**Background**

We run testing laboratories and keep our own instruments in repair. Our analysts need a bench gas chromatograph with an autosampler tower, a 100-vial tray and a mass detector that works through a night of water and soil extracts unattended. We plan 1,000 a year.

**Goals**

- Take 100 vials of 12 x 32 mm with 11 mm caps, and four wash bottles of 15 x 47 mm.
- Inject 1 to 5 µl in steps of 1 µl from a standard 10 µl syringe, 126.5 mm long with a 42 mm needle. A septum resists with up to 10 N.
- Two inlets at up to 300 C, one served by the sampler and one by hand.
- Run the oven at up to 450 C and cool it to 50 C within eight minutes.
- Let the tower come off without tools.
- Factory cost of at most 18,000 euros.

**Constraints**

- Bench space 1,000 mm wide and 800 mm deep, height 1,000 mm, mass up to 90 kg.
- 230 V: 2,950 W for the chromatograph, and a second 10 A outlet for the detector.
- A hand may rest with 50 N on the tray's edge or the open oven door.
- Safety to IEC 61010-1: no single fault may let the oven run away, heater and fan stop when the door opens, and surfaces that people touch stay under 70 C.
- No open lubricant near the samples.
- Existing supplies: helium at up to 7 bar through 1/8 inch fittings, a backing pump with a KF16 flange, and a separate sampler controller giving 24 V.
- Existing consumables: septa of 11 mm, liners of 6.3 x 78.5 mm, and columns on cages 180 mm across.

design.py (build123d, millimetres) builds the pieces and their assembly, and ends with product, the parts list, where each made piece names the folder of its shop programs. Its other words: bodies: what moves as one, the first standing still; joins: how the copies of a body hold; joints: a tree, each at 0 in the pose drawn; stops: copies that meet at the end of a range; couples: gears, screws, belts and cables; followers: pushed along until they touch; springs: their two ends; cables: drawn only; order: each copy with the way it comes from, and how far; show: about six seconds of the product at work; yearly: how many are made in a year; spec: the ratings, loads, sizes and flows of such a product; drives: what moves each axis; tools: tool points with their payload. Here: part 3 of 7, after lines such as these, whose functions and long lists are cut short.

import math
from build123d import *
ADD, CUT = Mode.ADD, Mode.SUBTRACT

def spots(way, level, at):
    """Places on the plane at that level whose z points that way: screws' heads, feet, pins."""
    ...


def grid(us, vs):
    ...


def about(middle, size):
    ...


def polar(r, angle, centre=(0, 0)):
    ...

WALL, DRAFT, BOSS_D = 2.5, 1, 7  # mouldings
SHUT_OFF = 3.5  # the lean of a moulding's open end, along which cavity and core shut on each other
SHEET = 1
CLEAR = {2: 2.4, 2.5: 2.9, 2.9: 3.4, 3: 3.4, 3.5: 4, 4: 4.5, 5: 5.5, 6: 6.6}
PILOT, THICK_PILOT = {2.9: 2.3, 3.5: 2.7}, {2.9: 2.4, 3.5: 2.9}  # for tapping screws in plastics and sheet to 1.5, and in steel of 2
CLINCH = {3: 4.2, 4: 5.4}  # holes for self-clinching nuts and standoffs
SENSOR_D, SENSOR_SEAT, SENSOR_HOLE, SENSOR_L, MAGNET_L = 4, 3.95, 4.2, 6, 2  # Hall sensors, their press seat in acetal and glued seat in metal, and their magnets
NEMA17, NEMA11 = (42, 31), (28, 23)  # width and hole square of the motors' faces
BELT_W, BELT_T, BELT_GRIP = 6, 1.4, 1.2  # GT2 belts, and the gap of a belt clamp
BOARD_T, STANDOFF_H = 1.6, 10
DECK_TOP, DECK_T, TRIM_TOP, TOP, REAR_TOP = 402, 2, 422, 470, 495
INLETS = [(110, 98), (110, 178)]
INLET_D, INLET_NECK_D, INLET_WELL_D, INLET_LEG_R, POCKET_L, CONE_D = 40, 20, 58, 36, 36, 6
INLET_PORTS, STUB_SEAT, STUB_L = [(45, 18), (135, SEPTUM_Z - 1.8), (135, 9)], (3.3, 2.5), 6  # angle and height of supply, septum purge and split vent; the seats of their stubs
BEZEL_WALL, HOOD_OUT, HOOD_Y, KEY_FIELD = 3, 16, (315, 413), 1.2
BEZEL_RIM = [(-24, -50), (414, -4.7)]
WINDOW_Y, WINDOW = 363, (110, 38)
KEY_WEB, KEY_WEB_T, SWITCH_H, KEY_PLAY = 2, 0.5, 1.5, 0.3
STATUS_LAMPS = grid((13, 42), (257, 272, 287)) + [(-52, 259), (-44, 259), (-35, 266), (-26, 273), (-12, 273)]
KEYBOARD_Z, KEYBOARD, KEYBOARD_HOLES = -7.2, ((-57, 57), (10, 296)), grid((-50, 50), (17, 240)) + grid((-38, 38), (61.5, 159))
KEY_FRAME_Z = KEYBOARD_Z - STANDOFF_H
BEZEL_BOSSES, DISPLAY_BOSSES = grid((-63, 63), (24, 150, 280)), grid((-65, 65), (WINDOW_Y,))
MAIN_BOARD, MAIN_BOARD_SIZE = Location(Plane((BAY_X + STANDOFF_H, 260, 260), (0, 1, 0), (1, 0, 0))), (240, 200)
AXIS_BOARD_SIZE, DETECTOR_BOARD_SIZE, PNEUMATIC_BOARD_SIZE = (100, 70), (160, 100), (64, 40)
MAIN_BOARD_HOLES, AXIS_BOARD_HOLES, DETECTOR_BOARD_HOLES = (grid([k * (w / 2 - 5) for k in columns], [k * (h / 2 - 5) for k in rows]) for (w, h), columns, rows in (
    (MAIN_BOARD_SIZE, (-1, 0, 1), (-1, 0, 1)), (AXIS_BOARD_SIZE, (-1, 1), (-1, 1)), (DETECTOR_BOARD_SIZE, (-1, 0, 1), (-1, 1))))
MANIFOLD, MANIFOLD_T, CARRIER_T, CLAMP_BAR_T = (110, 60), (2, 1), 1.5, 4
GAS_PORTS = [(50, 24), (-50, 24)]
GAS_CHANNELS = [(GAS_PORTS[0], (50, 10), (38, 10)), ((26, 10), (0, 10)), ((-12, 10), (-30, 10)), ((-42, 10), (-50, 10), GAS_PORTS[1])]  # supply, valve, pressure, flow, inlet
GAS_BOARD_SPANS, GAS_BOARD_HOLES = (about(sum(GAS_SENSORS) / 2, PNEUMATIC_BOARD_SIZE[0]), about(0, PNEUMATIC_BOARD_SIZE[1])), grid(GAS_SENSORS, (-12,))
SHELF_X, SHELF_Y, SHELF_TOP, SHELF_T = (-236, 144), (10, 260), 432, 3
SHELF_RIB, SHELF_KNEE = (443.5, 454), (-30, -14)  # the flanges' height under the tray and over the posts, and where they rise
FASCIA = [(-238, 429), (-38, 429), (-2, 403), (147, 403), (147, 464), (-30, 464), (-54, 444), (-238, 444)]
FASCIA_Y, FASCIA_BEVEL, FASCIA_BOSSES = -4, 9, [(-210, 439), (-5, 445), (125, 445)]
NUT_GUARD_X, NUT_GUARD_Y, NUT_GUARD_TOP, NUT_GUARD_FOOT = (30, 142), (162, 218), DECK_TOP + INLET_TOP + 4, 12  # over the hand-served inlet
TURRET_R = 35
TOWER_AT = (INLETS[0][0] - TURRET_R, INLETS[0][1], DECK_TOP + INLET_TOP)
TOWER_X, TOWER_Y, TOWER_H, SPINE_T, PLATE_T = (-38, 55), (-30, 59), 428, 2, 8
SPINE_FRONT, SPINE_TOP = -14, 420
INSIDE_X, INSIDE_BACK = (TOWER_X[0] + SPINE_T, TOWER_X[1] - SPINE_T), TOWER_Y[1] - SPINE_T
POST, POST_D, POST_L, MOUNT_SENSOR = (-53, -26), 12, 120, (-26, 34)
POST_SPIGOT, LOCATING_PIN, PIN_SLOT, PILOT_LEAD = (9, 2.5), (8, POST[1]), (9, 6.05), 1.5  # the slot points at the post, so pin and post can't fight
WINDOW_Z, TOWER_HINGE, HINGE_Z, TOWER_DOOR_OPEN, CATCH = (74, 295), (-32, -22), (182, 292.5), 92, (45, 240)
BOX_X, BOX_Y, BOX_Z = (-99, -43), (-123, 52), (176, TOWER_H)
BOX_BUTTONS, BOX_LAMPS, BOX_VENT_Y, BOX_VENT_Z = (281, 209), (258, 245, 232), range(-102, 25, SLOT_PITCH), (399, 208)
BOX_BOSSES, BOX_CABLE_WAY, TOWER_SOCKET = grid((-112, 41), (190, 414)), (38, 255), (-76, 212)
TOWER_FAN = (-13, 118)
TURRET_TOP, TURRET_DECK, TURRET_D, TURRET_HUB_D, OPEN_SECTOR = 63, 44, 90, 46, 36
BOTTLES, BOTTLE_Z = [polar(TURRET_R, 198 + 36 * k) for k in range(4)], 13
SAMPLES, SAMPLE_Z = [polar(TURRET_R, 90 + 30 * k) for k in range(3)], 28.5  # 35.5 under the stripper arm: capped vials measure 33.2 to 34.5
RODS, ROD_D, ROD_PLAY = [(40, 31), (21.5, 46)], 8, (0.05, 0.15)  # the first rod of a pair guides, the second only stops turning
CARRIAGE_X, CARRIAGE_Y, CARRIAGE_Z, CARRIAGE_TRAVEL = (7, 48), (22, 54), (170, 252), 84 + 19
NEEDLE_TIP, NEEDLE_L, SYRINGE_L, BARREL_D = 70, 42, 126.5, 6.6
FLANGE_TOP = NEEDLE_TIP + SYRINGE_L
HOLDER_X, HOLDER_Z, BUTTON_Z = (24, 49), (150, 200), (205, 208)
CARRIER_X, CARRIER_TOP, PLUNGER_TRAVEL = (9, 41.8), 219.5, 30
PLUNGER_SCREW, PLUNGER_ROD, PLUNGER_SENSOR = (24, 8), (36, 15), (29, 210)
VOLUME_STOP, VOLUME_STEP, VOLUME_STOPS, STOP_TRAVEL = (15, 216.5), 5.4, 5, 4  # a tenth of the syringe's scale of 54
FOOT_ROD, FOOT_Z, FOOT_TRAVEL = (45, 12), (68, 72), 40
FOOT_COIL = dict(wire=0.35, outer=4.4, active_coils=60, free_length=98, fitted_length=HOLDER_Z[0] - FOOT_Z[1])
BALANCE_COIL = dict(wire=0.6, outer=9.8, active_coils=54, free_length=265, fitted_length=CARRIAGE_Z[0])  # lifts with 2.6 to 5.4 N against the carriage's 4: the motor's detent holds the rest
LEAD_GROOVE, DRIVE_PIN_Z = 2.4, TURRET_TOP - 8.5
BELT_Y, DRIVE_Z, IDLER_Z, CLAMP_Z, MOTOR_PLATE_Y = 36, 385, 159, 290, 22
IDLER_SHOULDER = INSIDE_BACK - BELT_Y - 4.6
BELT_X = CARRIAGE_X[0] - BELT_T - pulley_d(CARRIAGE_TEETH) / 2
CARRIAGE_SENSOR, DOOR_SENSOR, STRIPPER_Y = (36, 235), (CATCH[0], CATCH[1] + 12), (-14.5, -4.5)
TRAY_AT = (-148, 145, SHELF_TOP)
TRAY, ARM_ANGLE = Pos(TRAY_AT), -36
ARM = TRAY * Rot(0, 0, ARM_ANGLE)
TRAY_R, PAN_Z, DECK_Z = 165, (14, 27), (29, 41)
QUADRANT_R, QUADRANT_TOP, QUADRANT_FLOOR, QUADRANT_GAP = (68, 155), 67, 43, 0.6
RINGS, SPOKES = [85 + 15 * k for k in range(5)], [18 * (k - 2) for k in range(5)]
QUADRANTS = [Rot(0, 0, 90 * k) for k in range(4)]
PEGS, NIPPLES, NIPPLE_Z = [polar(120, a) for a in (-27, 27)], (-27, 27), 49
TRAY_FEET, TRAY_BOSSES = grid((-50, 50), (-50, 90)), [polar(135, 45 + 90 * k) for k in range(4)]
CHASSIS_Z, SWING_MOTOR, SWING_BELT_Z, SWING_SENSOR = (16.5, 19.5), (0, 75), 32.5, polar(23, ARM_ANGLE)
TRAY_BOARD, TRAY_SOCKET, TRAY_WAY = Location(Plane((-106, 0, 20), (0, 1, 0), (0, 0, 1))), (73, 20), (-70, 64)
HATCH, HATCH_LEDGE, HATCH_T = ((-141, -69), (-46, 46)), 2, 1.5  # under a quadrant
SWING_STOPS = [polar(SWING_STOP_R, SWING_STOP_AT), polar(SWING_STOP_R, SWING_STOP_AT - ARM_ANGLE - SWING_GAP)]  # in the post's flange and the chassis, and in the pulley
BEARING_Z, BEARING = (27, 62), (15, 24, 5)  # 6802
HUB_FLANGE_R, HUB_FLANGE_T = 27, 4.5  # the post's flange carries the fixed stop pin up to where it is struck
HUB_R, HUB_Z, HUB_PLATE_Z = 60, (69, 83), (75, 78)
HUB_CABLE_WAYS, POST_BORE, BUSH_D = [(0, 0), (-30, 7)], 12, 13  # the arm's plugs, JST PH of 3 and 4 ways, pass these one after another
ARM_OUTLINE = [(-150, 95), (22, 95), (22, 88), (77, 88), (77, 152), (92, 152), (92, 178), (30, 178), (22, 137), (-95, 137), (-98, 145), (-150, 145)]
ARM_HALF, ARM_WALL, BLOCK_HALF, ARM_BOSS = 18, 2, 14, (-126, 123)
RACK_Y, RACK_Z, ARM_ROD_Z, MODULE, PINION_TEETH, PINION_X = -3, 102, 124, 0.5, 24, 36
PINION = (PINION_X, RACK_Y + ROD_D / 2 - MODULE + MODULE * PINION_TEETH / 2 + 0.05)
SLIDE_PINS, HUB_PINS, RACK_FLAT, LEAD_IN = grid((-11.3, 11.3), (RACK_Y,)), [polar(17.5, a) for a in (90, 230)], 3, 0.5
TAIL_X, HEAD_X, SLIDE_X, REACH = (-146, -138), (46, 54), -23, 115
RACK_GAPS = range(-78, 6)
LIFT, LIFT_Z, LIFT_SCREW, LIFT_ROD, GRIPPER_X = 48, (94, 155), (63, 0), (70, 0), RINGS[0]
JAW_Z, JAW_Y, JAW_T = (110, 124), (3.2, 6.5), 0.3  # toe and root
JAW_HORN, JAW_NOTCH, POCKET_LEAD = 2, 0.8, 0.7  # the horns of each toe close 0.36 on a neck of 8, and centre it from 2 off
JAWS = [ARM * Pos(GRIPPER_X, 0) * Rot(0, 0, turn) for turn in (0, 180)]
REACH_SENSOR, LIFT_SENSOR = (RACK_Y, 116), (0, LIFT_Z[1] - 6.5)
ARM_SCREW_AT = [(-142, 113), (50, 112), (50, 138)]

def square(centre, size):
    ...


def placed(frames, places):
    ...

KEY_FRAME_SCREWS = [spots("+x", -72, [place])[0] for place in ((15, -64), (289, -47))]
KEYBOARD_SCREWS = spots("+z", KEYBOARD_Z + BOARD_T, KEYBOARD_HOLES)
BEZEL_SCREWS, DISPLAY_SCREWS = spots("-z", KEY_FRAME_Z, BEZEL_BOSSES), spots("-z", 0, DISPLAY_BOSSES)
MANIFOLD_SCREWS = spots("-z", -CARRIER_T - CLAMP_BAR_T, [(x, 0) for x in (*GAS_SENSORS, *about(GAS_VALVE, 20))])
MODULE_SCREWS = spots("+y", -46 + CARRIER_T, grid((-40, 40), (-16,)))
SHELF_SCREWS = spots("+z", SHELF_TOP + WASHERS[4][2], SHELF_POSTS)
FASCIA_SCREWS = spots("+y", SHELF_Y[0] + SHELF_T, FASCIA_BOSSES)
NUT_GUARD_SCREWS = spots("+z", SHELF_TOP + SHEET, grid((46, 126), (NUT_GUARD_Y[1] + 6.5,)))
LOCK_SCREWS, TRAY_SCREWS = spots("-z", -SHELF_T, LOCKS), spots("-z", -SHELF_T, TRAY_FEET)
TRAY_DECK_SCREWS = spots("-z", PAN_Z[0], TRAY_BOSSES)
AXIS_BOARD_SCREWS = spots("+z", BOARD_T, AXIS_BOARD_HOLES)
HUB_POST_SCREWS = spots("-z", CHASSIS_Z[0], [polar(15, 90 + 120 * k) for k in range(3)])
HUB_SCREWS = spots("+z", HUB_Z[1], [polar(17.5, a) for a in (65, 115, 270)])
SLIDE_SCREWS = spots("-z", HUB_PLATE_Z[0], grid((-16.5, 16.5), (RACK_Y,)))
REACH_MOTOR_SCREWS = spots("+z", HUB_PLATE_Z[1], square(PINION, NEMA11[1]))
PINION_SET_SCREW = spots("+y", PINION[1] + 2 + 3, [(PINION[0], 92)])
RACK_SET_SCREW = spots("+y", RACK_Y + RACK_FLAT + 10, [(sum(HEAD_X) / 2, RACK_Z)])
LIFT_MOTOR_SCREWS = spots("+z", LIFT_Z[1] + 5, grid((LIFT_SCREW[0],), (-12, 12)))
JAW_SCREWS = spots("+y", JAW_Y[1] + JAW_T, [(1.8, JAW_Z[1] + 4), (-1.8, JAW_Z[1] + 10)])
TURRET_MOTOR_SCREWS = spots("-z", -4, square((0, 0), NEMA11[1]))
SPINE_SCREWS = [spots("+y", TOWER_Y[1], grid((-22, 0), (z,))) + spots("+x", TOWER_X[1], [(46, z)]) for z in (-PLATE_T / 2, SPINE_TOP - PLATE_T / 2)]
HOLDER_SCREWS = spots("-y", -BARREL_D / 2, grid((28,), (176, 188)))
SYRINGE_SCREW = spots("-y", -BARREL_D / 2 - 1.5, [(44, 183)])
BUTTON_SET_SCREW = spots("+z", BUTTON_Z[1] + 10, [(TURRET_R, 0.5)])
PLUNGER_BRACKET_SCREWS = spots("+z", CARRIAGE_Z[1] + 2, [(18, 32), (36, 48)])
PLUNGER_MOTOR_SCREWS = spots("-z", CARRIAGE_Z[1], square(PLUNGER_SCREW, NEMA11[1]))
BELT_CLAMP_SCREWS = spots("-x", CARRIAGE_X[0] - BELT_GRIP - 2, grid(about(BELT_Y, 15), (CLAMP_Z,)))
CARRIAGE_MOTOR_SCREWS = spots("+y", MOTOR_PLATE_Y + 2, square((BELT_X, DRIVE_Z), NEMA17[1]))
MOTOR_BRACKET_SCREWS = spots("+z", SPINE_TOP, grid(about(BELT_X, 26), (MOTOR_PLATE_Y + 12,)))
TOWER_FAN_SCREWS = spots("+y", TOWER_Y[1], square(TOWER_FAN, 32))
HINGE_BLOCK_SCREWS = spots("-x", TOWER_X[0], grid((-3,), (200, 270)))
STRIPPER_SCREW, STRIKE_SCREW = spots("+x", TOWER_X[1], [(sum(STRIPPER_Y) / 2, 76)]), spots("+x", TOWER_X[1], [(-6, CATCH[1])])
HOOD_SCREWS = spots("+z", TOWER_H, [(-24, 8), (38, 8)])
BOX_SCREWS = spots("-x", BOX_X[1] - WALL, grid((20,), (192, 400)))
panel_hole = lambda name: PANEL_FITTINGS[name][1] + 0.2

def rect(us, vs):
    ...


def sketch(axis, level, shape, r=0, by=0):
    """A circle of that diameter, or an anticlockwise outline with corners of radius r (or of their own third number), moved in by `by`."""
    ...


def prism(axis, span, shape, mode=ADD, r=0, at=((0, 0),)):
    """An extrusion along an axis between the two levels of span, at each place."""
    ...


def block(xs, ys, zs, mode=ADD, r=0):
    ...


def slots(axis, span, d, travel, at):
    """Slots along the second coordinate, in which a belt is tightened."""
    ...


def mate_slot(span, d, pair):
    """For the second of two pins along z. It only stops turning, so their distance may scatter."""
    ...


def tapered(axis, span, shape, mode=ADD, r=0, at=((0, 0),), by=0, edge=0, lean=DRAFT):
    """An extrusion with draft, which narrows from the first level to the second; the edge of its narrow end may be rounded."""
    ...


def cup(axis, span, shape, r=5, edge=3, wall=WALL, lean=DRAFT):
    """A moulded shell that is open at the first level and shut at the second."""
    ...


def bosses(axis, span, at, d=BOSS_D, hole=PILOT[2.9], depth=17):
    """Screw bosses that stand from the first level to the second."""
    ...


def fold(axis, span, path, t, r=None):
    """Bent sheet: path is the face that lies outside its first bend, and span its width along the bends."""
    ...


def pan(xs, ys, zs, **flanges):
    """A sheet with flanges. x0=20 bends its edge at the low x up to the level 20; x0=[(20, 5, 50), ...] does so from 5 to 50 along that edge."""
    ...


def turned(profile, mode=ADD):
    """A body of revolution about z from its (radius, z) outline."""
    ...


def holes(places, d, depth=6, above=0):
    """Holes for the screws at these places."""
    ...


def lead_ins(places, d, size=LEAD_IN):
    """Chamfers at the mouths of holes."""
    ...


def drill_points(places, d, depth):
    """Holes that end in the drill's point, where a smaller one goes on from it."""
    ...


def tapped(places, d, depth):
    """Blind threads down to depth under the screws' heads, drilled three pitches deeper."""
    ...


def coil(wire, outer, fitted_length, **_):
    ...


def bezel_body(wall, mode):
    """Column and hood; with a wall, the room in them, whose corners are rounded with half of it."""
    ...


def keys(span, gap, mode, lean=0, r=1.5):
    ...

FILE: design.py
def make_bezel():
    with BuildPart() as bezel:
        bezel_body(0, ADD)
        fillet(bezel.edges().filter_by(GeomType.LINE, reverse=True).filter_by_position(Axis.Z, -0.01, 0.01), BEZEL_WALL / 2)  # where the hood rises from the column
        tapered("z", (0, KEY_FIELD), rect(about(0, 132), (18, 236)), r=3, lean=30)
        fillet(bezel.edges(Select.LAST).group_by(Axis.Z)[0], 1)  # the key field's foot
        bezel_body(BEZEL_WALL, CUT)
        (y0, z0), (y1, z1) = BEZEL_RIM
        prism("x", (-80, 80), [(y0 - 10, -70), (y1 + 10, -70), (y1 + 10, z1 + 10 * (z1 - z0) / (y1 - y0)), (y0 - 10, z0 - 10 * (z1 - z0) / (y1 - y0))], CUT)
        loft([sketch("z", z, rect(about(0, WINDOW[0] + 2 * bevel), about(WINDOW_Y, WINDOW[1] + 3 * bevel))) for z, bevel in ((HOOD_OUT - BEZEL_WALL, 0), (HOOD_OUT - BEZEL_WALL + 1, 0.05), (HOOD_OUT, 4))], ruled=True, mode=CUT)
        keys((-BEZEL_WALL, KEY_FIELD), 0.5, CUT, 1)
        prism("z", (-BEZEL_WALL, 0), 2.5, CUT, at=STATUS_LAMPS)
        bosses("z", (-BEZEL_WALL, KEY_FRAME_Z + SHEET), BEZEL_BOSSES)
        bosses("z", (HOOD_OUT - BEZEL_WALL, BOARD_T), DISPLAY_BOSSES, depth=10)
    return bezel.part


def make_key_mat():
    """Each key hangs free over its switch in a thin web, which adds 1.5 N to the switch's 1.6."""
    with BuildPart() as mat:
        under, web = KEYBOARD_Z + BOARD_T, -BEZEL_WALL - KEY_WEB_T
        block(about(0, 118), (24, 230), (under, -BEZEL_WALL), r=4)
        keys((-BEZEL_WALL, KEY_FIELD + 3), 0, ADD, 3)
        keys((under, web), KEY_WEB, CUT, r=1.5 + KEY_WEB)
        keys((web, under + SWITCH_H + KEY_PLAY), 0, ADD, 3)
        prism("z", (under, -BEZEL_WALL), 7, CUT, at=KEYBOARD_HOLES[4:])
    return mat.part


def make_display_window():
    with BuildPart() as window:
        block(about(0, WINDOW[0] + 10), about(WINDOW_Y, WINDOW[1] + 10), (HOOD_OUT - BEZEL_WALL - 2, HOOD_OUT - BEZEL_WALL), r=2)
    return window.part


def make_key_frame():
    with BuildPart() as frame:
        span, (bottom, top) = (KEY_FRAME_Z, KEY_FRAME_Z + SHEET), (4, 300)
        pan((-68, 68), (bottom, top), span, y0=[(-74, -66, 40)], y1=[(-57, -66, 40)])
        pan((-73, -60), (bottom, bottom + SHEET), (-74, -57), x0=bottom + 18)
        pan((-73, -60), (top - SHEET, top), (-57, -40), x0=top - 18)
        block(about(0, 44), about(262, 24), span, CUT, r=3)
        holes(BEZEL_SCREWS, CLEAR[2.9])
        holes(KEY_FRAME_SCREWS, CLEAR[3.5])
        holes(KEYBOARD_SCREWS, CLINCH[3], 13)
    return frame.part


def bare_board(xs, ys, at):
    with BuildPart() as board:
        block(xs, ys, (0, BOARD_T), r=2)
        prism("z", (0, BOARD_T), 3.2, CUT, at=at)
    return board.part


def make_keyboard():
    return bare_board(*KEYBOARD, KEYBOARD_HOLES)


def make_main_board():
    return bare_board(*(about(0, size) for size in MAIN_BOARD_SIZE), MAIN_BOARD_HOLES)


def make_axis_board():
    return bare_board(*(about(0, size) for size in AXIS_BOARD_SIZE), AXIS_BOARD_HOLES)


def make_detector_board():
    return bare_board(*(about(0, size) for size in DETECTOR_BOARD_SIZE), DETECTOR_BOARD_HOLES)


def make_pneumatic_board():
    return bare_board(*GAS_BOARD_SPANS, GAS_BOARD_HOLES)


# ---------------------------------------------------------------- pneumatic modules
def make_module_carrier():
    with BuildPart() as carrier:
        pan((-60, 60), (-46, 34), (-CARRIER_T, 0), y0=-24)
        holes(MANIFOLD_SCREWS, CLEAR[3], 8)
        holes(MODULE_SCREWS, CLEAR[3.5])
    return carrier.part


def manifold_plate(span):
    block(*(about(0, size) for size in MANIFOLD), span, r=3)
    prism("z", span, rect(about(0, 18), about(0, 4)), CUT, r=1.9, at=grid((-36, -12, 12, 36), (-20,)))  # slots that hold back heat
    holes(MANIFOLD_SCREWS, CLEAR[3], 12)


def make_channel_plate():
    with BuildPart() as plate:
        manifold_plate((0, MANIFOLD_T[0]))
        for start, end in (run for channel in GAS_CHANNELS for run in zip(channel, channel[1:])):
            block(*((min(ends) - 1.2, max(ends) + 1.2) for ends in zip(start, end)), (MANIFOLD_T[0] - 0.5, MANIFOLD_T[0]), CUT, r=1.1)
    return plate.part


def make_port_plate():
    with BuildPart() as plate:
        span = (MANIFOLD_T[0], sum(MANIFOLD_T))
        manifold_plate(span)
        prism("z", span, 1.6, CUT, at=[port for channel in GAS_CHANNELS for port in (channel[0], channel[-1])])
        prism("z", span, STUB_SEAT[0], CUT, at=GAS_PORTS)
    return plate.part


def make_clamp_bar():
    with BuildPart() as bar:
        block((-46, 52), (-9, 9), (-CARRIER_T - CLAMP_BAR_T, -CARRIER_T), r=2)
        holes(MANIFOLD_SCREWS, 4)
    return bar.part


# ---------------------------------------------------------------- sampler bracket
def on_shelf(origin, at):
    return [(origin[0] + x, origin[1] + y) for x, y in at]


def make_shelf():
    """A channel: both flanges run unbroken from the tray's end past the two rows of posts.
    It is piloted on the front inlet's neck before its screws are tightened. That hole, the post's and the pin's are reamed in one jig, and keep the needle within 0.26 of the inlet's axis"""
    with BuildPart() as shelf:
        span = (SHELF_TOP - SHELF_T, SHELF_TOP)
        (low, high), right = SHELF_RIB, SHELF_X[1]
        pan(SHELF_X, SHELF_Y, span, y0=low, y1=low)
        for side in ((SHELF_Y[0], SHELF_Y[0] + SHELF_T), (SHELF_Y[1] - SHELF_T, SHELF_Y[1])):
            prism("y", side, [(SHELF_KNEE[0], low), (right, low), (right, high, 3), (SHELF_KNEE[1], high)])
        prism("z", span, 26, CUT, at=INLETS[1:] + on_shelf(TRAY_AT, [TRAY_SOCKET]))
        prism("z", span, INLET_NECK_D + 0.1, CUT, at=INLETS[:1])
        lead_ins(spots("-z", span[0], INLETS[:1]), INLET_NECK_D + 0.1, PILOT_LEAD)
        prism("z", span, POST_SPIGOT[0] + 0.02, CUT, at=on_shelf(TOWER_AT, [POST]))
        prism("z", span, rect(about(0, 46), about(0, 48)), CUT, r=3, at=on_shelf(TRAY_AT, [SWING_MOTOR]))
        prism("z", span, 5.98, CUT, at=on_shelf(TOWER_AT, [LOCATING_PIN]))
        prism("z", span, SENSOR_HOLE, CUT, at=on_shelf(TOWER_AT, [MOUNT_SENSOR]))
        holes(SHELF_SCREWS, CLEAR[5])
        holes(placed(TRAY, LOCK_SCREWS + TRAY_SCREWS), CLEAR[4])
        holes(FASCIA_SCREWS, CLEAR[2.9])
        holes(NUT_GUARD_SCREWS, 3)
    return shelf.part


def make_shelf_spacer():
    with BuildPart() as spacer:
        high = SHELF_TOP - SHELF_T - DECK_TOP
        turned([(2.25, 0), (6.5, 0), (7, 0.5), (7, high - 0.5), (6.5, high), (2.25, high)])
    return spacer.part


def make_nut_guard():
    """Keeps hands off the rear inlet's hot septum nut. The needle passes through its roof, and air through its open ends"""
    with BuildPart() as guard:
        (front, back), top, seat = NUT_GUARD_Y, NUT_GUARD_TOP, SHELF_TOP + SHEET
        fold("x", NUT_GUARD_X, [(front, SHELF_TOP + 0.5), (front, top), (back, top), (back, seat), (back + NUT_GUARD_FOOT, seat)], SHEET)
        prism("z", (top - SHEET, top), 5, CUT, at=INLETS[1:])
        holes(NUT_GUARD_SCREWS, CLEAR[3])
    return guard.part


def make_fascia():
    with BuildPart() as fascia:
        (tip, _), (knee, arm), (heel, foot) = FASCIA[:3]
        front = [(tip, arm + FASCIA_BEVEL), (knee + 3, arm + FASCIA_BEVEL), (heel + 15, foot), *FASCIA[3:]]
        outside, inside = ([sketch("y", SHELF_Y[0], FASCIA, by=wall), sketch("y", FASCIA_Y + wall, front, by=wall + 0.3)] for wall in (0, 2))
        with BuildPart(mode=Mode.PRIVATE) as room:
            loft(inside, ruled=True)
            fillet(room.edges() - room.edges().group_by(Axis.Y)[-1], 0.8)
        loft(outside, ruled=True)
        add(room.part, mode=CUT)
        bosses("y", (FASCIA_Y + 2, SHELF_Y[0]), FASCIA_BOSSES, depth=8)
        loft(outside, ruled=True, mode=Mode.INTERSECT)
    return fascia.part


def make_tower_post():
    with BuildPart() as post:
        r, spigot, low = POST_D / 2, POST_SPIGOT[0] / 2, -POST_SPIGOT[1]
        turned([(0, low), (spigot - 0.3, low), (spigot, low + 0.3), (spigot, 0), (r, 0), (r, POST_L - 4), (r - 2, POST_L), (0, POST_L)])
        tapped(spots("-z", -SHELF_T, [(0, 0)]), 6, 18)
    return post.part


def make_lock_post():
    with BuildPart() as post:
        turned([(0, 0), (5.5, 0), (6, 0.5), (6, DECK_Z[1] - 1), (5.5, DECK_Z[1] - 0.5), (0, DECK_Z[1] - 0.5)])
        tapped(spots("-z", -SHELF_T, [(0, 0)]) + spots("+z", DECK_Z[1], [(0, 0)]), 4, 13)
    return post.part


# ---------------------------------------------------------------- tray
def make_tray_pan():
    with BuildPart() as dish:
        (low, high), r, floor = PAN_Z, TRAY_R - 2, PAN_Z[0] + WALL
        revolve(sketch("y", 0, [(22, low), (r - 8, low), (r - 0.2, low + 6), (r, high), (r - WALL, high), (r - WALL - 0.2, low + 7.2, WALL), (r - 8.8, floor, WALL), (22, floor)]), Axis.Z)
        tapered("z", (low, 0), 10, at=TRAY_FEET)
        tapered("z", (floor, 0), 5, CUT, at=TRAY_FEET)
        posts = [tuple(p.position)[:2] for p in placed(TRAY_BOARD, AXIS_BOARD_SCREWS)]
        tapered("z", (low, low - 5), BOSS_D, at=posts)
        tapered("z", (floor, TRAY_BOARD.position.Z), BOSS_D, at=posts)
        tapered("z", (TRAY_BOARD.position.Z, low - 3.5), PILOT[2.9] + 0.1, CUT, at=posts, lean=0.55)
        prism("z", (low, floor), rect(about(0, 44), about(0, 46)), CUT, r=2, at=[SWING_MOTOR])
        prism("z", (low, floor), panel_hole("Socket"), CUT, at=[TRAY_SOCKET, TRAY_WAY])
        prism("z", (low, floor), 8, CUT, at=[SWING_SENSOR])
        holes(TRAY_DECK_SCREWS, CLEAR[2.9], WALL)
    return dish.part

def make_tray_deck():
    with BuildPart() as deck:
        roof = (DECK_Z[1] - WALL, DECK_Z[1])
        cup("z", DECK_Z, 2 * TRAY_R, edge=2, lean=1.5)
        bosses("z", (roof[0], PAN_Z[0] + WALL), TRAY_BOSSES)
        prism("z", roof, 60, CUT)
        prism("z", roof, 7, CUT, at=square(SWING_MOTOR, NEMA17[1]))  # a driver reaches the screws that tighten the belt
        prism("z", (DECK_Z[1] - HATCH_T, DECK_Z[1]), rect(*HATCH), CUT, r=6)
        prism("z", roof, rect(*((low + HATCH_LEDGE, high - HATCH_LEDGE) for low, high in HATCH)), CUT, r=4)
        prism("z", roof, 6.4, CUT, at=[tuple((turn * Pos(peg)).position)[:2] for turn in QUADRANTS for peg in PEGS])
    return deck.part


def make_deck_hatch():
    """Over the board's plugs, which are reached with the arm in place; a quadrant lies on it"""
    with BuildPart() as hatch:
        span = (DECK_Z[1] - HATCH_T, DECK_Z[1])
        block(*((low + 0.3, high - 0.3) for low, high in HATCH), span, r=5.7)
        prism("z", span, 4, CUT, at=[(HATCH[0][0] + 9, 0)])
    return hatch.part


def quadrant_body(span, by, mode, edge=0):
    """A quarter ring about +x, drafted from the first level to the second."""
    with BuildSketch() as quarter:
        Circle(QUADRANT_R[1] - by)
        Circle(QUADRANT_R[0] + by, mode=CUT)
        tip = (QUADRANT_GAP + by) * math.sqrt(2)
        Polygon((tip, 0), (tip + 200, -200), (tip + 200, 200), align=None, mode=Mode.INTERSECT)
    with BuildPart() as body:
        extrude(quarter.sketch, span[1] - span[0], taper=1)
        if edge:
            fillet(body.faces().sort_by(Axis.Z)[-1].edges().sort_by(SortBy.LENGTH)[-1], edge)
    add(Pos(0, 0, span[0]) * body.part, mode=mode)


def make_quadrant(drilled=True):
    with BuildPart() as quadrant:
        pockets, roof = [polar(r, a) for r in RINGS for a in SPOKES], QUADRANT_TOP - 2
        quadrant_body((QUADRANT_FLOOR, QUADRANT_TOP), 0, ADD, 1.5)
        quadrant_body((QUADRANT_FLOOR, roof), 2, CUT)
        for angle in SPOKES:
            inner, outer = (RINGS[0] - 7.8, 7.5), (QUADRANT_R[1] - 1.2, 0)  # each row's rib: where it ends, and how round
            tapered("z", (roof, QUADRANT_FLOOR + 1), [(*polar(7.8, angle + side, polar(end, angle)), r) for (end, r), side in ((inner, -90), (outer, -90), (outer, 90), (inner, 90))])
        fillet(quadrant.edges().filter_by_position(Axis.Z, roof - 0.01, roof + 0.01), 1)  # where walls and ribs meet the roof
        for angle in SPOKES[1:]:
            tapered("z", (QUADRANT_TOP, QUADRANT_TOP + 1), [polar(0.9, angle - 9 + side, polar(r, angle - 9)) for r, side in ((76, -90), (151, -90), (151, 90), (76, 90))], lean=5)
        tapered("z", (QUADRANT_TOP, QUADRANT_FLOOR + 3), 12.8, CUT, at=pockets, lean=0.7)
        tapered("z", (QUADRANT_TOP, QUADRANT_TOP - 1.5), 12.8 + 2 * POCKET_LEAD, CUT, at=pockets, lean=30)
        if drilled:
            holes([Rot(0, 0, angle) * spots("+x", QUADRANT_R[1], [(0, NIPPLE_Z)])[0] for angle in NIPPLES], 4, 3)
    return quadrant.part


def make_quadrant_floor():
    with BuildPart() as floor:
        quadrant_body((DECK_Z[1], QUADRANT_FLOOR), 0, ADD)
        tapered("z", (DECK_Z[1], QUADRANT_FLOOR), rect((QUADRANT_R[1] - 3, QUADRANT_R[1] + 6), about(0, 22)), r=2, lean=1)  # finger tab
        tapered("z", (DECK_Z[1], DECK_Z[1] - 3), 6, at=PEGS, lean=1, edge=0.6)
    return floor.part


def make_tray_chassis():
    with BuildPart() as chassis:
        block((-60, 60), (-60, 102), CHASSIS_Z, r=6)
        slots("z", CHASSIS_Z, 22.2, 2, [SWING_MOTOR])
        slots("z", CHASSIS_Z, CLEAR[3], 2, square(SWING_MOTOR, NEMA17[1]))
        prism("z", CHASSIS_Z, POST_BORE, CUT)
        prism("z", CHASSIS_Z, 2.98, CUT, at=SWING_STOPS[:1])
        prism("z", CHASSIS_Z, SENSOR_HOLE, CUT, at=[SWING_SENSOR])
        prism("z", CHASSIS_Z, CLINCH[4], CUT, at=TRAY_FEET)
        holes(HUB_POST_SCREWS, CLEAR[3])
    return chassis.part


def make_hub_post():
    with BuildPart() as post:
        low, face, seat, groove = CHASSIS_Z[1], CHASSIS_Z[1] + HUB_FLANGE_T, BEARING[0] / 2, BEARING_Z[1] + BEARING[2]
        turned([(POST_BORE / 2, low), (HUB_FLANGE_R, low), (HUB_FLANGE_R, face), (8.8, face), (8.8, BEARING_Z[0]), (seat, BEARING_Z[0]), (seat, groove), (7.15, groove), (7.15, groove + 1.1), (seat, groove + 1.1),
                (seat, groove + 2.5), (seat - 0.5, groove + 3), (POST_BORE / 2, groove + 3)])
        holes(HUB_POST_SCREWS, 3, 8)
        prism("z", (low, face), 2.98, CUT, at=SWING_STOPS[:1])
        prism("z", (low, face), SENSOR_D + 1, CUT, at=[SWING_SENSOR])
    return post.part


def make_hub_sleeve():
    with BuildPart() as sleeve:
        low, top, seat, shoulders = BEARING_Z[0] - 1, HUB_PLATE_Z[0], (BEARING[1] - 0.01) / 2, (BEARING_Z[0] + BEARING[2], BEARING_Z[1])
        turned([(seat + 0.5, low), (14.5, low), (15, low + 0.5), (15, top - 6), (21, top - 6), (21, top), (seat + 0.5, top), (seat, top - 0.5), (seat, shoulders[1]), (11, shoulders[1]),
                (11, shoulders[0]), (seat, shoulders[0]), (seat, low + 0.5)])
        holes(HUB_SCREWS, 3, 14)
        holes(SLIDE_SCREWS, 6.2, 0, 3)
        prism("z", (top - 6, top), 2.98, CUT, at=HUB_PINS)
    return sleeve.part


def make_hub_plate(slot=True):
    """The motor's seat and the dowels of the slide block are reamed in one jig, and set the rack's mesh within 0.06. The sleeve's dowels stand in a hole and a slot."""
    with BuildPart() as plate:
        prism("z", HUB_PLATE_Z, 2 * HUB_R - 8)
        prism("z", HUB_PLATE_Z, 22.02, CUT, at=[PINION])
        prism("z", HUB_PLATE_Z, 2.98, CUT, at=SLIDE_PINS)
        prism("z", HUB_PLATE_Z, 3.02, CUT, at=HUB_PINS[:1])
        if slot:
            mate_slot(HUB_PLATE_Z, 3, HUB_PINS)
        prism("z", HUB_PLATE_Z, BUSH_D, CUT, at=HUB_CABLE_WAYS)
        holes(HUB_SCREWS + SLIDE_SCREWS, CLEAR[3], 9)
        holes(REACH_MOTOR_SCREWS, CLEAR[2.5])
    return plate.part


def make_hub_cover():
    with BuildPart() as cover:
        hump, roof, at = [(-34, -22), (-26, -50), (16, -50), (21, -22)], HUB_Z[1] - 2, [tuple(p.position)[:2] for p in HUB_SCREWS]
        cup("z", HUB_Z, 2 * HUB_R, edge=2.5, wall=2, lean=2)
        tapered("z", (HUB_Z[1], HUB_Z[1] + 8), hump, r=6, edge=2, lean=8)
        fillet(cover.edges(Select.LAST).group_by(Axis.Z)[0], 1)  # the hump's foot
        tapered("z", (roof, HUB_Z[1] + 6), hump, CUT, r=6, by=2, edge=1, lean=8)
        tapered("z", (roof, HUB_PLATE_Z[1]), 6.4, at=at)
        tapered("z", (HUB_Z[1], HUB_PLATE_Z[1]), 3.5, CUT, at=at)
        block((HUB_CABLE_WAYS[1][0] - 5, PINION[0] + 8), (RACK_Y - 8, 12.3), (roof, HUB_Z[1]), CUT, r=1)
        prism("z", (roof, HUB_Z[1]), 16, CUT, at=[PINION])
    return cover.part


def make_slide_block():
    with BuildPart() as slide:
        low, arch = HUB_PLATE_Z[1], 7.5  # the harness comes up the axis into this arch
        prism("y", about(RACK_Y, 14), [(SLIDE_X, low), (-arch, low), (-arch, 95, 4.5), (arch, 95, 4.5), (arch, low), (21, low), (21, 112, 4.5), (HEAD_X[0], 112), (HEAD_X[0], 132), (SLIDE_X, 132)])
        for z, play in zip((RACK_Z, ARM_ROD_Z), ROD_PLAY):
            prism("x", (SLIDE_X, HEAD_X[0]), ROD_D + play, CUT, at=[(RACK_Y, z)])
        prism("x", (HEAD_X[0] - SENSOR_L - 3, HEAD_X[0]), SENSOR_SEAT, CUT, at=[REACH_SENSOR])
        prism("y", about(RACK_Y, 14), 4.8, CUT, at=[(HEAD_X[0] - SENSOR_L - 3, REACH_SENSOR[1])])  # the sensor's leads leave here
        prism("z", (low, low + 8), 2.95, CUT, at=SLIDE_PINS)
        tapped(SLIDE_SCREWS, 3, 11)
    return slide.part


def make_rack():
    with BuildPart() as rack:
        pitch, line, flank = math.pi * MODULE, ROD_D / 2 - MODULE, math.tan(math.radians(20))
        prism("x", (TAIL_X[0], HEAD_X[1]), ROD_D)
        gap = [(side * (pitch / 4 + 0.02 + depth * flank), line + depth) for side, depth in ((-1, -1.25 * MODULE), (1, -1.25 * MODULE), (1, 2 * MODULE), (-1, 2 * MODULE))]
        prism("z", about(0, ROD_D), gap, CUT, at=[(PINION_X + pitch * k, 0) for k in RACK_GAPS])
        block(about(sum(HEAD_X) / 2, 6), (RACK_FLAT, ROD_D), about(0, ROD_D), CUT)  # its set screw turns the teeth square to the pinion
    return rack.part


def pinion_blank():
    with BuildPart() as blank:
        low, tip_r = RACK_Z - 14, MODULE * (PINION_TEETH / 2 + 1)
        turned([(2.51, low), (5.25, low), (5.25, RACK_Z - 4), (tip_r, RACK_Z - 4), (tip_r, RACK_Z + 4), (2.51, RACK_Z + 4)])
    return blank.part


def make_pinion():
    pitch_r, pressure = MODULE * PINION_TEETH / 2, math.radians(20)
    base_r, root_r, tip_r = pitch_r * math.cos(pressure), pitch_r - 1.25 * MODULE, pitch_r + MODULE
    involute = lambda angle: math.tan(angle) - angle
    half = lambda r: math.degrees(math.pi / 2 / PINION_TEETH - 0.015 / pitch_r + involute(pressure) - involute(math.acos(min(base_r / r, 1))))
    flank = [base_r + (tip_r - base_r) * k / 3 for k in range(4)]
    with BuildSketch() as tooth:
        with BuildLine():
            for side in (-1, 1):
                Spline(*[polar(r, side * half(r)) for r in flank])
            Line(polar(tip_r, -half(tip_r)), polar(tip_r, half(tip_r)))
            Polyline(*[polar(r, side * half(base_r)) for r, side in ((base_r, -1), (root_r - 0.2, -1), (root_r - 0.2, 1), (base_r, 1))])
        make_face()
    with BuildPart() as pinion:
        add(pinion_blank())
        with BuildSketch(Plane.XY.offset(RACK_Z - 4)):
            Circle(tip_r + 1)
            Circle(root_r, mode=CUT)
            with PolarLocations(0, PINION_TEETH):
                add(tooth.sketch, mode=CUT)
        extrude(amount=8, mode=CUT)
        holes([Pos(-PINION[0], -PINION[1]) * PINION_SET_SCREW[0]], 3, 5, 1)
    return pinion.part


def rod_seats(span, mouth, rack_fit):
    for z, fit in ((RACK_Z, rack_fit), (ARM_ROD_Z, -0.02)):
        prism("x", span, ROD_D + fit, CUT, at=[(RACK_Y, z)])
        lead_ins(spots(mouth, span[mouth == "+x"], [(RACK_Y, z)]), ROD_D + fit)
    prism("y", about(0, 2 * BLOCK_HALF), 3, CUT, at=[at for at in ARM_SCREW_AT if span[0] < at[0] < span[1]])


def make_tail_block():
    with BuildPart() as tail:
        block(TAIL_X, about(0, 2 * BLOCK_HALF), (96, 134))
        rod_seats(TAIL_X, "+x", -0.02)
    return tail.part


def make_head_block():
    with BuildPart() as head:
        (low, high), (back, web), front = LIFT_Z, HEAD_X, 74
        prism("y", about(0, 2 * BLOCK_HALF), [(back, low - 3.5), (front, low - 3.5), (front, low), (web, low), (web, high), (front, high), (front, high + 4), (back, high + 4)])
        rod_seats(HEAD_X, "-x", 0.02)
        holes(RACK_SET_SCREW, 3, 11, BLOCK_HALF)
        prism("z", (high, high + 4), 8, CUT, at=[LIFT_SCREW])
        prism("z", (low - 4, high + 4), 2.98, CUT, at=[LIFT_ROD])
        prism("x", (back, back + MAGNET_L), SENSOR_HOLE, CUT, at=[REACH_SENSOR])
        prism("x", HEAD_X, SENSOR_HOLE, CUT, at=[LIFT_SENSOR])
        holes(LIFT_MOTOR_SCREWS, 2)
    return head.part


def make_gripper_carrier():
    with BuildPart() as carrier:
        top, back, nose = LIFT_Z[1], HEAD_X[1] + 1, about(GRIPPER_X, 12)
        low = LIFT_Z[0] + LIFT
        prism("y", about(0, 2 * JAW_Y[1]), [(back, low), (nose[0], low, 2.5), (nose[0], JAW_Z[1]), (nose[1], JAW_Z[1]), (nose[1], top - 3, 3), (73.5, top - 3, 2.5), (73.5, top), (back, top)])
        prism("z", (low, top), 6.45, CUT, at=[LIFT_SCREW])
        prism("z", (low, top), 3.05, CUT, at=[LIFT_ROD])
        prism("x", (back, back + MAGNET_L), SENSOR_SEAT, CUT, at=[LIFT_SENSOR])
        tapped(placed([ARM.inverse() * jaw for jaw in JAWS], JAW_SCREWS), 2, 6)
    return carrier.part


def make_jaw():
    """One of two leaves. Their toes come down between two vials and slide onto the neck from the side; their notches centre it with 0.6 N each, and the cap rests on them."""
    with BuildPart() as jaw:
        (toe, root), (tip, inside), outside, half, notch = JAW_Z, JAW_Y, JAW_Y[1] + JAW_T, JAW_HORN + 0.6, JAW_Y[0] + JAW_NOTCH
        fold("x", about(0, 2 * half), [(notch, toe), (outside, toe), (outside, toe + 3)], JAW_T, r=4 * JAW_T)
        for side in (-1, 1):
            prism("z", (toe, toe + JAW_T), [(0, notch), (side * (JAW_HORN - 0.2), tip), (side * (JAW_HORN + 0.1), tip), (side * half, notch)][::side])
        prism("y", (inside, outside), [(-half, toe + 3), (half, toe + 3), (4.5, root), (4.5, root + 14, 1), (-4.5, root + 14, 1), (-4.5, root)])
        holes(JAW_SCREWS, CLEAR[2], 1, 1)
    return jaw.part


def arm_cover(side):
    cup("y", (0, side * ARM_HALF), ARM_OUTLINE, r=3, edge=1, wall=ARM_WALL, lean=1)
    tapered("y", (side * ARM_HALF, side * (ARM_HALF + 0.8)), 16, at=[ARM_BOSS], lean=20)
    tapered("y", (side * (ARM_HALF - ARM_WALL), side * BLOCK_HALF), 6.4, at=ARM_SCREW_AT)
    tapered("y", (side * ARM_HALF, side * BLOCK_HALF), 3.5, CUT, at=ARM_SCREW_AT)
    tapered("y", (0, side * (BLOCK_HALF + 0.5)), rect((TAIL_X[0] - 0.6, HEAD_X[0] - 1), (80, 98)), CUT, by=-0.6, lean=SHUT_OFF)  # the slide block stands in this slot
    tapered("y", (0, side * (JAW_Y[1] + 0.7)), rect((74.2, 100), (91, 155)), CUT, by=-0.3, lean=SHUT_OFF)  # and the gripper runs in this one


def make_right_arm_cover():
    with BuildPart() as cover:
        arm_cover(-1)
    return cover.part


def make_left_arm_cover():
    with BuildPart() as cover:
        add(make_right_arm_cover().mirror(Plane.XZ))
    return cover.part


# ---------------------------------------------------------------- injector tower
def make_tower_base():
    with BuildPart() as base:
        span, (left, right), lug = (-PLATE_T, 0), INSIDE_X, POST[0] - 10
        prism("z", span, [(lug, -36, 6), (right, -36, 4), (right, INSIDE_BACK, 2.5), (left, INSIDE_BACK, 2.5), (left, -16, 6), (lug, -16, 6)])
        prism("z", span, POST_D + 0.1, CUT, at=[POST])
        prism("z", span, 24, CUT, at=[(TURRET_R, 0)])
        prism("z", span, ROD_D - 0.02, CUT, at=RODS)
        prism("z", span, rect(*(about(0, size) for size in PIN_SLOT)), CUT, r=2.2, at=[LOCATING_PIN])
        prism("z", span, SENSOR_HOLE, CUT, at=[MOUNT_SENSOR])
        holes(TURRET_MOTOR_SCREWS, CLEAR[2.5])
        holes(TURRET_MOTOR_SCREWS, 5, 0, 4)
        tapped(SPINE_SCREWS[0], 3, 9)
    return base.part


def make_tower_top(slot=True):
    with BuildPart() as top:
        span = (SPINE_TOP - PLATE_T, SPINE_TOP)
        block(INSIDE_X, (SPINE_FRONT, INSIDE_BACK), span, r=2.5)
        prism("z", span, ROD_D + 0.02, CUT, at=RODS[:1])
        if slot:
            mate_slot(span, ROD_D, RODS)
        holes(MOTOR_BRACKET_SCREWS, CLEAR[3], 9)
        holes(HOOD_SCREWS, 3, 17)
        tapped(SPINE_SCREWS[1], 3, 9)
    return top.part


def make_spine():
    with BuildPart() as spine:
        (left, right), back, low = TOWER_X, TOWER_Y[1], 0.5 - PLATE_T
        fold("z", (low, SPINE_TOP), [(left, SPINE_FRONT + 4), (left, back), (right, back), (right, SPINE_FRONT)], SPINE_T)
        wall = (left, left + SPINE_T)
        prism("x", wall, rect((-20, 38), (low - 9, BOX_Z[0])), CUT, r=3)  # the gripper comes in here
        prism("x", wall, rect(about(BELT_Y - 1, 26), about(CLAMP_Z, 24)), CUT, r=3)  # reaches the belt clamp
        prism("x", wall, 16, CUT, at=[BOX_CABLE_WAY])
        prism("y", (INSIDE_BACK, back), rect(about(0, 4), about(0, 24)), CUT, r=1.5, at=[(TOWER_FAN[0] + 7 * k, TOWER_FAN[1]) for k in range(-2, 3)])
        prism("y", (INSIDE_BACK, back), SENSOR_HOLE, CUT, at=[CARRIAGE_SENSOR])
        slots("y", (INSIDE_BACK, back), CLEAR[4], 4, [(BELT_X, IDLER_Z)])
        holes(SPINE_SCREWS[0] + SPINE_SCREWS[1] + HINGE_BLOCK_SCREWS + STRIPPER_SCREW + STRIKE_SCREW + TOWER_FAN_SCREWS, CLEAR[3], 3)
        holes(BOX_SCREWS, CLINCH[3], 12)
    return spine.part


def make_turret():
    with BuildPart() as turret:
        under, r, sector = TURRET_DECK - 2, TURRET_D / 2, [(0, 0), polar(90, -OPEN_SECTOR), polar(90, OPEN_SECTOR)]
        prism("z", (under, TURRET_DECK), TURRET_D)
        prism("z", (under, TURRET_DECK), sector, CUT)
        tapered("z", (under, TURRET_TOP), TURRET_HUB_D, edge=2, lean=1)
        tapered("z", (under, TURRET_TOP - 2), TURRET_HUB_D - 4, CUT, lean=1)
        tapered("z", (TURRET_TOP - 2, TURRET_TOP - 6), 11)
        tapered("z", (TURRET_TOP - 2, DRIVE_PIN_Z - 2.5), rect(about(0, 5.6), about(0, 19)), r=1)
        tapered("z", (DRIVE_PIN_Z - 2.5, TURRET_TOP - 6), 8.4, CUT)
        tapered("z", (DRIVE_PIN_Z - 2.5, TURRET_TOP - 6), rect(about(0, 2.15), about(0, 20)), CUT, lean=2)  # the nut draws this tapered slot down on the drive pin, without play
        for at, d, floor in ((BOTTLES, 15.8, BOTTLE_Z), (SAMPLES, 12.5, SAMPLE_Z)):
            tapered("z", (under, floor - 1.6), d + 3, at=at, edge=1)
            tapered("z", (TURRET_DECK, floor), d, CUT, at=at, lean=0.6)
            tapered("z", (TURRET_DECK, TURRET_DECK - 1.6), d + 2 * POCKET_LEAD, CUT, at=at, lean=30)
        tapered("z", (TURRET_TOP - 6, TURRET_TOP), [(2.65, -1.7), (2.65, 1.7), *[polar(3.15, a) for a in range(50, 311, 20)]], CUT, lean=0.5)  # the shaft's flat lets it on one way only
    return turret.part


def make_stripper_arm():
    with BuildPart() as arm:
        low, wall = TURRET_TOP + 1, INSIDE_X[1]
        fold("y", STRIPPER_Y, [(TURRET_R - 6, low), (wall, low), (wall, low + 18)], 2)
        holes(STRIPPER_SCREW, CLINCH[3])
    return arm.part


def make_carriage_block():
    with BuildPart() as carriage:
        front, back = CARRIAGE_Y
        block((CARRIAGE_X[0] + 1, CARRIAGE_X[1]), CARRIAGE_Y, CARRIAGE_Z)
        for rod, play in zip(RODS, ROD_PLAY):
            prism("z", CARRIAGE_Z, ROD_D + play, CUT, at=[rod])
        prism("y", (front, front + 17), 10.95, CUT, at=[VOLUME_STOP])
        drill_points(spots("-y", front, [VOLUME_STOP]), 10.75, 17.55)
        prism("y", CARRIAGE_Y, 3.2, CUT, at=[VOLUME_STOP])
        prism("y", CARRIAGE_Y, SENSOR_SEAT, CUT, at=[(PLUNGER_SENSOR[0], PLUNGER_SENSOR[1] + up) for up in (0, PLUNGER_TRAVEL)])
        (left, right), low, high = about(PLUNGER_SENSOR[0], 6), PLUNGER_SENSOR[1] - 4, VOLUME_STOP[1] + 4  # the leads of solenoid and sensors leave at the back, and rise in this groove
        prism("y", (back - LEAD_GROOVE, back), [(CARRIAGE_X[0], low), (right, low, 2.5), (right, CARRIAGE_Z[1]), (left, CARRIAGE_Z[1]), (left, high), (CARRIAGE_X[0], high)], CUT)
        prism("y", (back - MAGNET_L, back), SENSOR_SEAT, CUT, at=[CARRIAGE_SENSOR])
        tapped(HOLDER_SCREWS, 3, 36)
        tapped(PLUNGER_BRACKET_SCREWS, 3, 11)
    return carriage.part


def make_syringe_holder():
    with BuildPart() as holder:
        front = -BARREL_D / 2
        block(HOLDER_X, (front, CARRIAGE_Y[0]), HOLDER_Z)
        block(about(TURRET_R, BARREL_D + 0.1), (front, BARREL_D / 2), HOLDER_Z, CUT)
        block(HOLDER_X, (front, 4.9), (FLANGE_TOP - 3.1, FLANGE_TOP + 0.1), CUT)
        prism("z", HOLDER_Z, 3.05, CUT, at=[FOOT_ROD])
        prism("z", (HOLDER_Z[1] - 14, HOLDER_Z[1]), 3.95, CUT, at=[PLUNGER_ROD])
        holes(HOLDER_SCREWS, CLEAR[3], 26)
        tapped(SYRINGE_SCREW, 3, 9)
    return holder.part


def make_syringe_latch():
    with BuildPart() as latch:
        prism("y", (-BARREL_D / 2 - 1.5, -BARREL_D / 2), rect((31.5, 48.5), (178, 188)), r=2)
        holes(SYRINGE_SCREW, CLEAR[3])
    return latch.part


def make_plunger_carrier():
    with BuildPart() as carrier:
        (left, right), low, front, back, tail = CARRIER_X, HOLDER_Z[1], -4.5, CARRIAGE_Y[0] - 1, HOLDER_X[0] - 5
        end = VOLUME_STOP[1] - VOLUME_STEP * VOLUME_STOPS - 4
        prism("y", (front, back), [(left, end), (tail, end), (tail, low, 5), (right, low), (right, CARRIER_TOP), (left, CARRIER_TOP)])
        prism("y", (front, 4.2), rect(about(TURRET_R, 10.4), (BUTTON_Z[0], BUTTON_Z[1] + 0.4)), CUT, r=1.1)
        prism("y", (front, 4.2), rect(about(TURRET_R, 3.4), (low, BUTTON_Z[0])), CUT)
        prism("z", (low - 6, CARRIER_TOP), 7.95, CUT, at=[PLUNGER_SCREW])
        prism("z", (low, CARRIER_TOP), 4.05, CUT, at=[PLUNGER_ROD])
        prism("y", (back - 4, back), 3.1, CUT, at=[(VOLUME_STOP[0], VOLUME_STOP[1] - VOLUME_STEP * k) for k in range(VOLUME_STOPS + 1)])
        prism("y", (back - MAGNET_L, back), SENSOR_SEAT, CUT, at=[PLUNGER_SENSOR])
        holes(BUTTON_SET_SCREW, 3, 10, 2)
    return carrier.part


def make_plunger_bracket():
    with BuildPart() as bracket:
        span = (CARRIAGE_Z[1], CARRIAGE_Z[1] + 2)
        pan((CARRIAGE_X[0], CARRIAGE_X[1] - 1), (-8, CARRIAGE_Y[1]), span, x0=[(CLAMP_Z + 8, *about(BELT_Y, 25))])
        block((CARRIAGE_X[0] + 2, CARRIAGE_X[0] + 6), (-8, CARRIAGE_Y[0] + 0.5), span)
        prism("z", span, 22.2, CUT, at=[PLUNGER_SCREW])
        prism("z", span, ROD_D + 1, CUT, at=RODS)
        block(about(PLUNGER_SENSOR[0] + 0.5, 5), (CARRIAGE_Y[1] - 4, CARRIAGE_Y[1] + 4), span, CUT, r=1.5)
        holes(PLUNGER_BRACKET_SCREWS, CLEAR[3])
        holes(PLUNGER_MOTOR_SCREWS, CLEAR[2.5])
        holes(BELT_CLAMP_SCREWS, CLINCH[3], 8)
    return bracket.part


def make_belt_clamp():
    with BuildPart() as clamp:
        face = CARRIAGE_X[0] - BELT_GRIP
        prism("x", (face - 2, face), rect(about(BELT_Y, 23), about(CLAMP_Z, 12)), r=2)
        holes(BELT_CLAMP_SCREWS, CLEAR[3])
    return clamp.part


def make_motor_bracket():
    with BuildPart() as bracket:
        span = (MOTOR_PLATE_Y, MOTOR_PLATE_Y + 2)
        pan(about(BELT_X, 44), span, (DRIVE_Z - 23, SPINE_TOP - PLATE_T), z1=MOTOR_PLATE_Y + 18)
        prism("y", span, 22.2, CUT, at=[(BELT_X, DRIVE_Z)])
        holes(CARRIAGE_MOTOR_SCREWS, CLEAR[3])
        holes(MOTOR_BRACKET_SCREWS, CLINCH[3], 12)
    return bracket.part


def make_idler_stud():
    with BuildPart() as stud:
        shoulder = IDLER_SHOULDER
        turned([(0, 0), (4.5, 0), (5, 0.5), (5, shoulder), (2.48, shoulder), (2.48, shoulder + 9.3), (1.6, shoulder + 9.3), (1.6, shoulder + 9.95), (2.48, shoulder + 9.95), (2.48, shoulder + 11.5), (2, shoulder + 12), (0, shoulder + 12)])
        tapped(spots("-z", -SPINE_T, [(0, 0)]), 4, 11)
    return stud.part


def make_needle_foot():
    with BuildPart() as foot:
        with BuildSketch(Plane.XY.offset(FOOT_Z[0])):
            SlotCenterPoint(((TURRET_R + FOOT_ROD[0]) / 2, FOOT_ROD[1] / 2), (TURRET_R, 0), 8)
        extrude(amount=FOOT_Z[1] - FOOT_Z[0])
        prism("z", FOOT_Z, 1, CUT, at=[(TURRET_R, 0)])
        prism("z", FOOT_Z, 2.48, CUT, at=[FOOT_ROD])
    return foot.part


def make_foot_rod():
    with BuildPart() as rod:
        low, clip = FOOT_Z[0], HOLDER_Z[1]
        turned([(0, low), (1, low), (1.25, low + 0.25), (1.25, FOOT_Z[1]), (1.5, FOOT_Z[1]), (1.5, clip), (1.15, clip), (1.15, clip + 0.65), (1.5, clip + 0.65), (1.5, clip + 2.7), (1.2, clip + 3), (0, clip + 3)])
    return rod.part


def make_foot_spring():
    return coil(**FOOT_COIL)


def make_balance_spring():
    return coil(**BALANCE_COIL)


def make_hinge_block():
    with BuildPart() as hinge:
        block((INSIDE_X[0], INSIDE_X[0] + 8), (TOWER_HINGE[1] - 4, TOWER_HINGE[1] + 26), HINGE_Z)
        for end in ((HINGE_Z[0], HINGE_Z[0] + 10), (HINGE_Z[1] - 10, HINGE_Z[1])):
            prism("z", end, 2.98, CUT, at=[TOWER_HINGE])
        holes(HINGE_BLOCK_SCREWS, 3, 11)
    return hinge.part


def make_tower_window(drilled=True):
    with BuildPart() as window:
        rim, face, left = SPINE_FRONT - 1, TOWER_Y[0], TOWER_X[0]
        cup("y", (rim, face), rect((left - 10, TOWER_X[1]), WINDOW_Z), r=3.5, edge=3, wall=2, lean=1)
        tapered("y", (face - 1, rim + 1), rect((left - 20, left + 0.4), (0, 400)), CUT, lean=SHUT_OFF)
        tapered("y", (face + 2, rim - 1), rect((left + 1, left + 12), (HINGE_Z[0] - 2.2, HINGE_Z[0] - 0.1)), lean=0.5)
        for at, d, top, length in ((CATCH, 6.3, rim - 1, 3), (DOOR_SENSOR, SENSOR_HOLE, rim - 1.5, MAGNET_L)):  # seats of the two magnets
            tapered("y", (face + 2, top), d + 3.3, at=[at])
            tapered("y", (top, top - length), d, CUT, at=[at])
            tapered("y", (top - length, face + 2), d - 1.2, CUT, at=[at])
        if drilled:
            prism("z", (HINGE_Z[0] - 3, WINDOW_Z[1]), 3.1, CUT, at=[TOWER_HINGE])
    return window.part


def make_strike():
    with BuildPart() as strike:
        face, wall = SPINE_FRONT - 2, INSIDE_X[1]
        fold("z", (CATCH[1] - 7, DOOR_SENSOR[1] + 7), [(CATCH[0] - 5, face), (wall, face), (wall, 0)], 1.5)
        prism("y", (face, face + 2), SENSOR_HOLE, CUT, at=[DOOR_SENSOR])
        holes(STRIKE_SCREW, CLINCH[3])
    return strike.part


def make_tower_hood():
    with BuildPart() as hood:
        low, at = WINDOW_Z[1] + 1, [tuple(p.position)[:2] for p in HOOD_SCREWS]
        cup("z", (low, TOWER_H), rect(TOWER_X, TOWER_Y), r=4.5, edge=2, wall=2, lean=0.55)
        tapered("z", (low - 1, SPINE_TOP + 0.3), rect((-60, 80), (SPINE_FRONT - 1.5, 90)), CUT, lean=0.55)
        tapered("z", (TOWER_H - 2, SPINE_TOP), 7.5, at=at)
        tapered("z", (TOWER_H, SPINE_TOP), 3.6, CUT, at=at)
    return hood.part


def box_vents(span, ys):
    prism("x", span, rect(about(0, 4), about(0, 30)), CUT, r=1.5, at=grid(ys, BOX_VENT_Z))
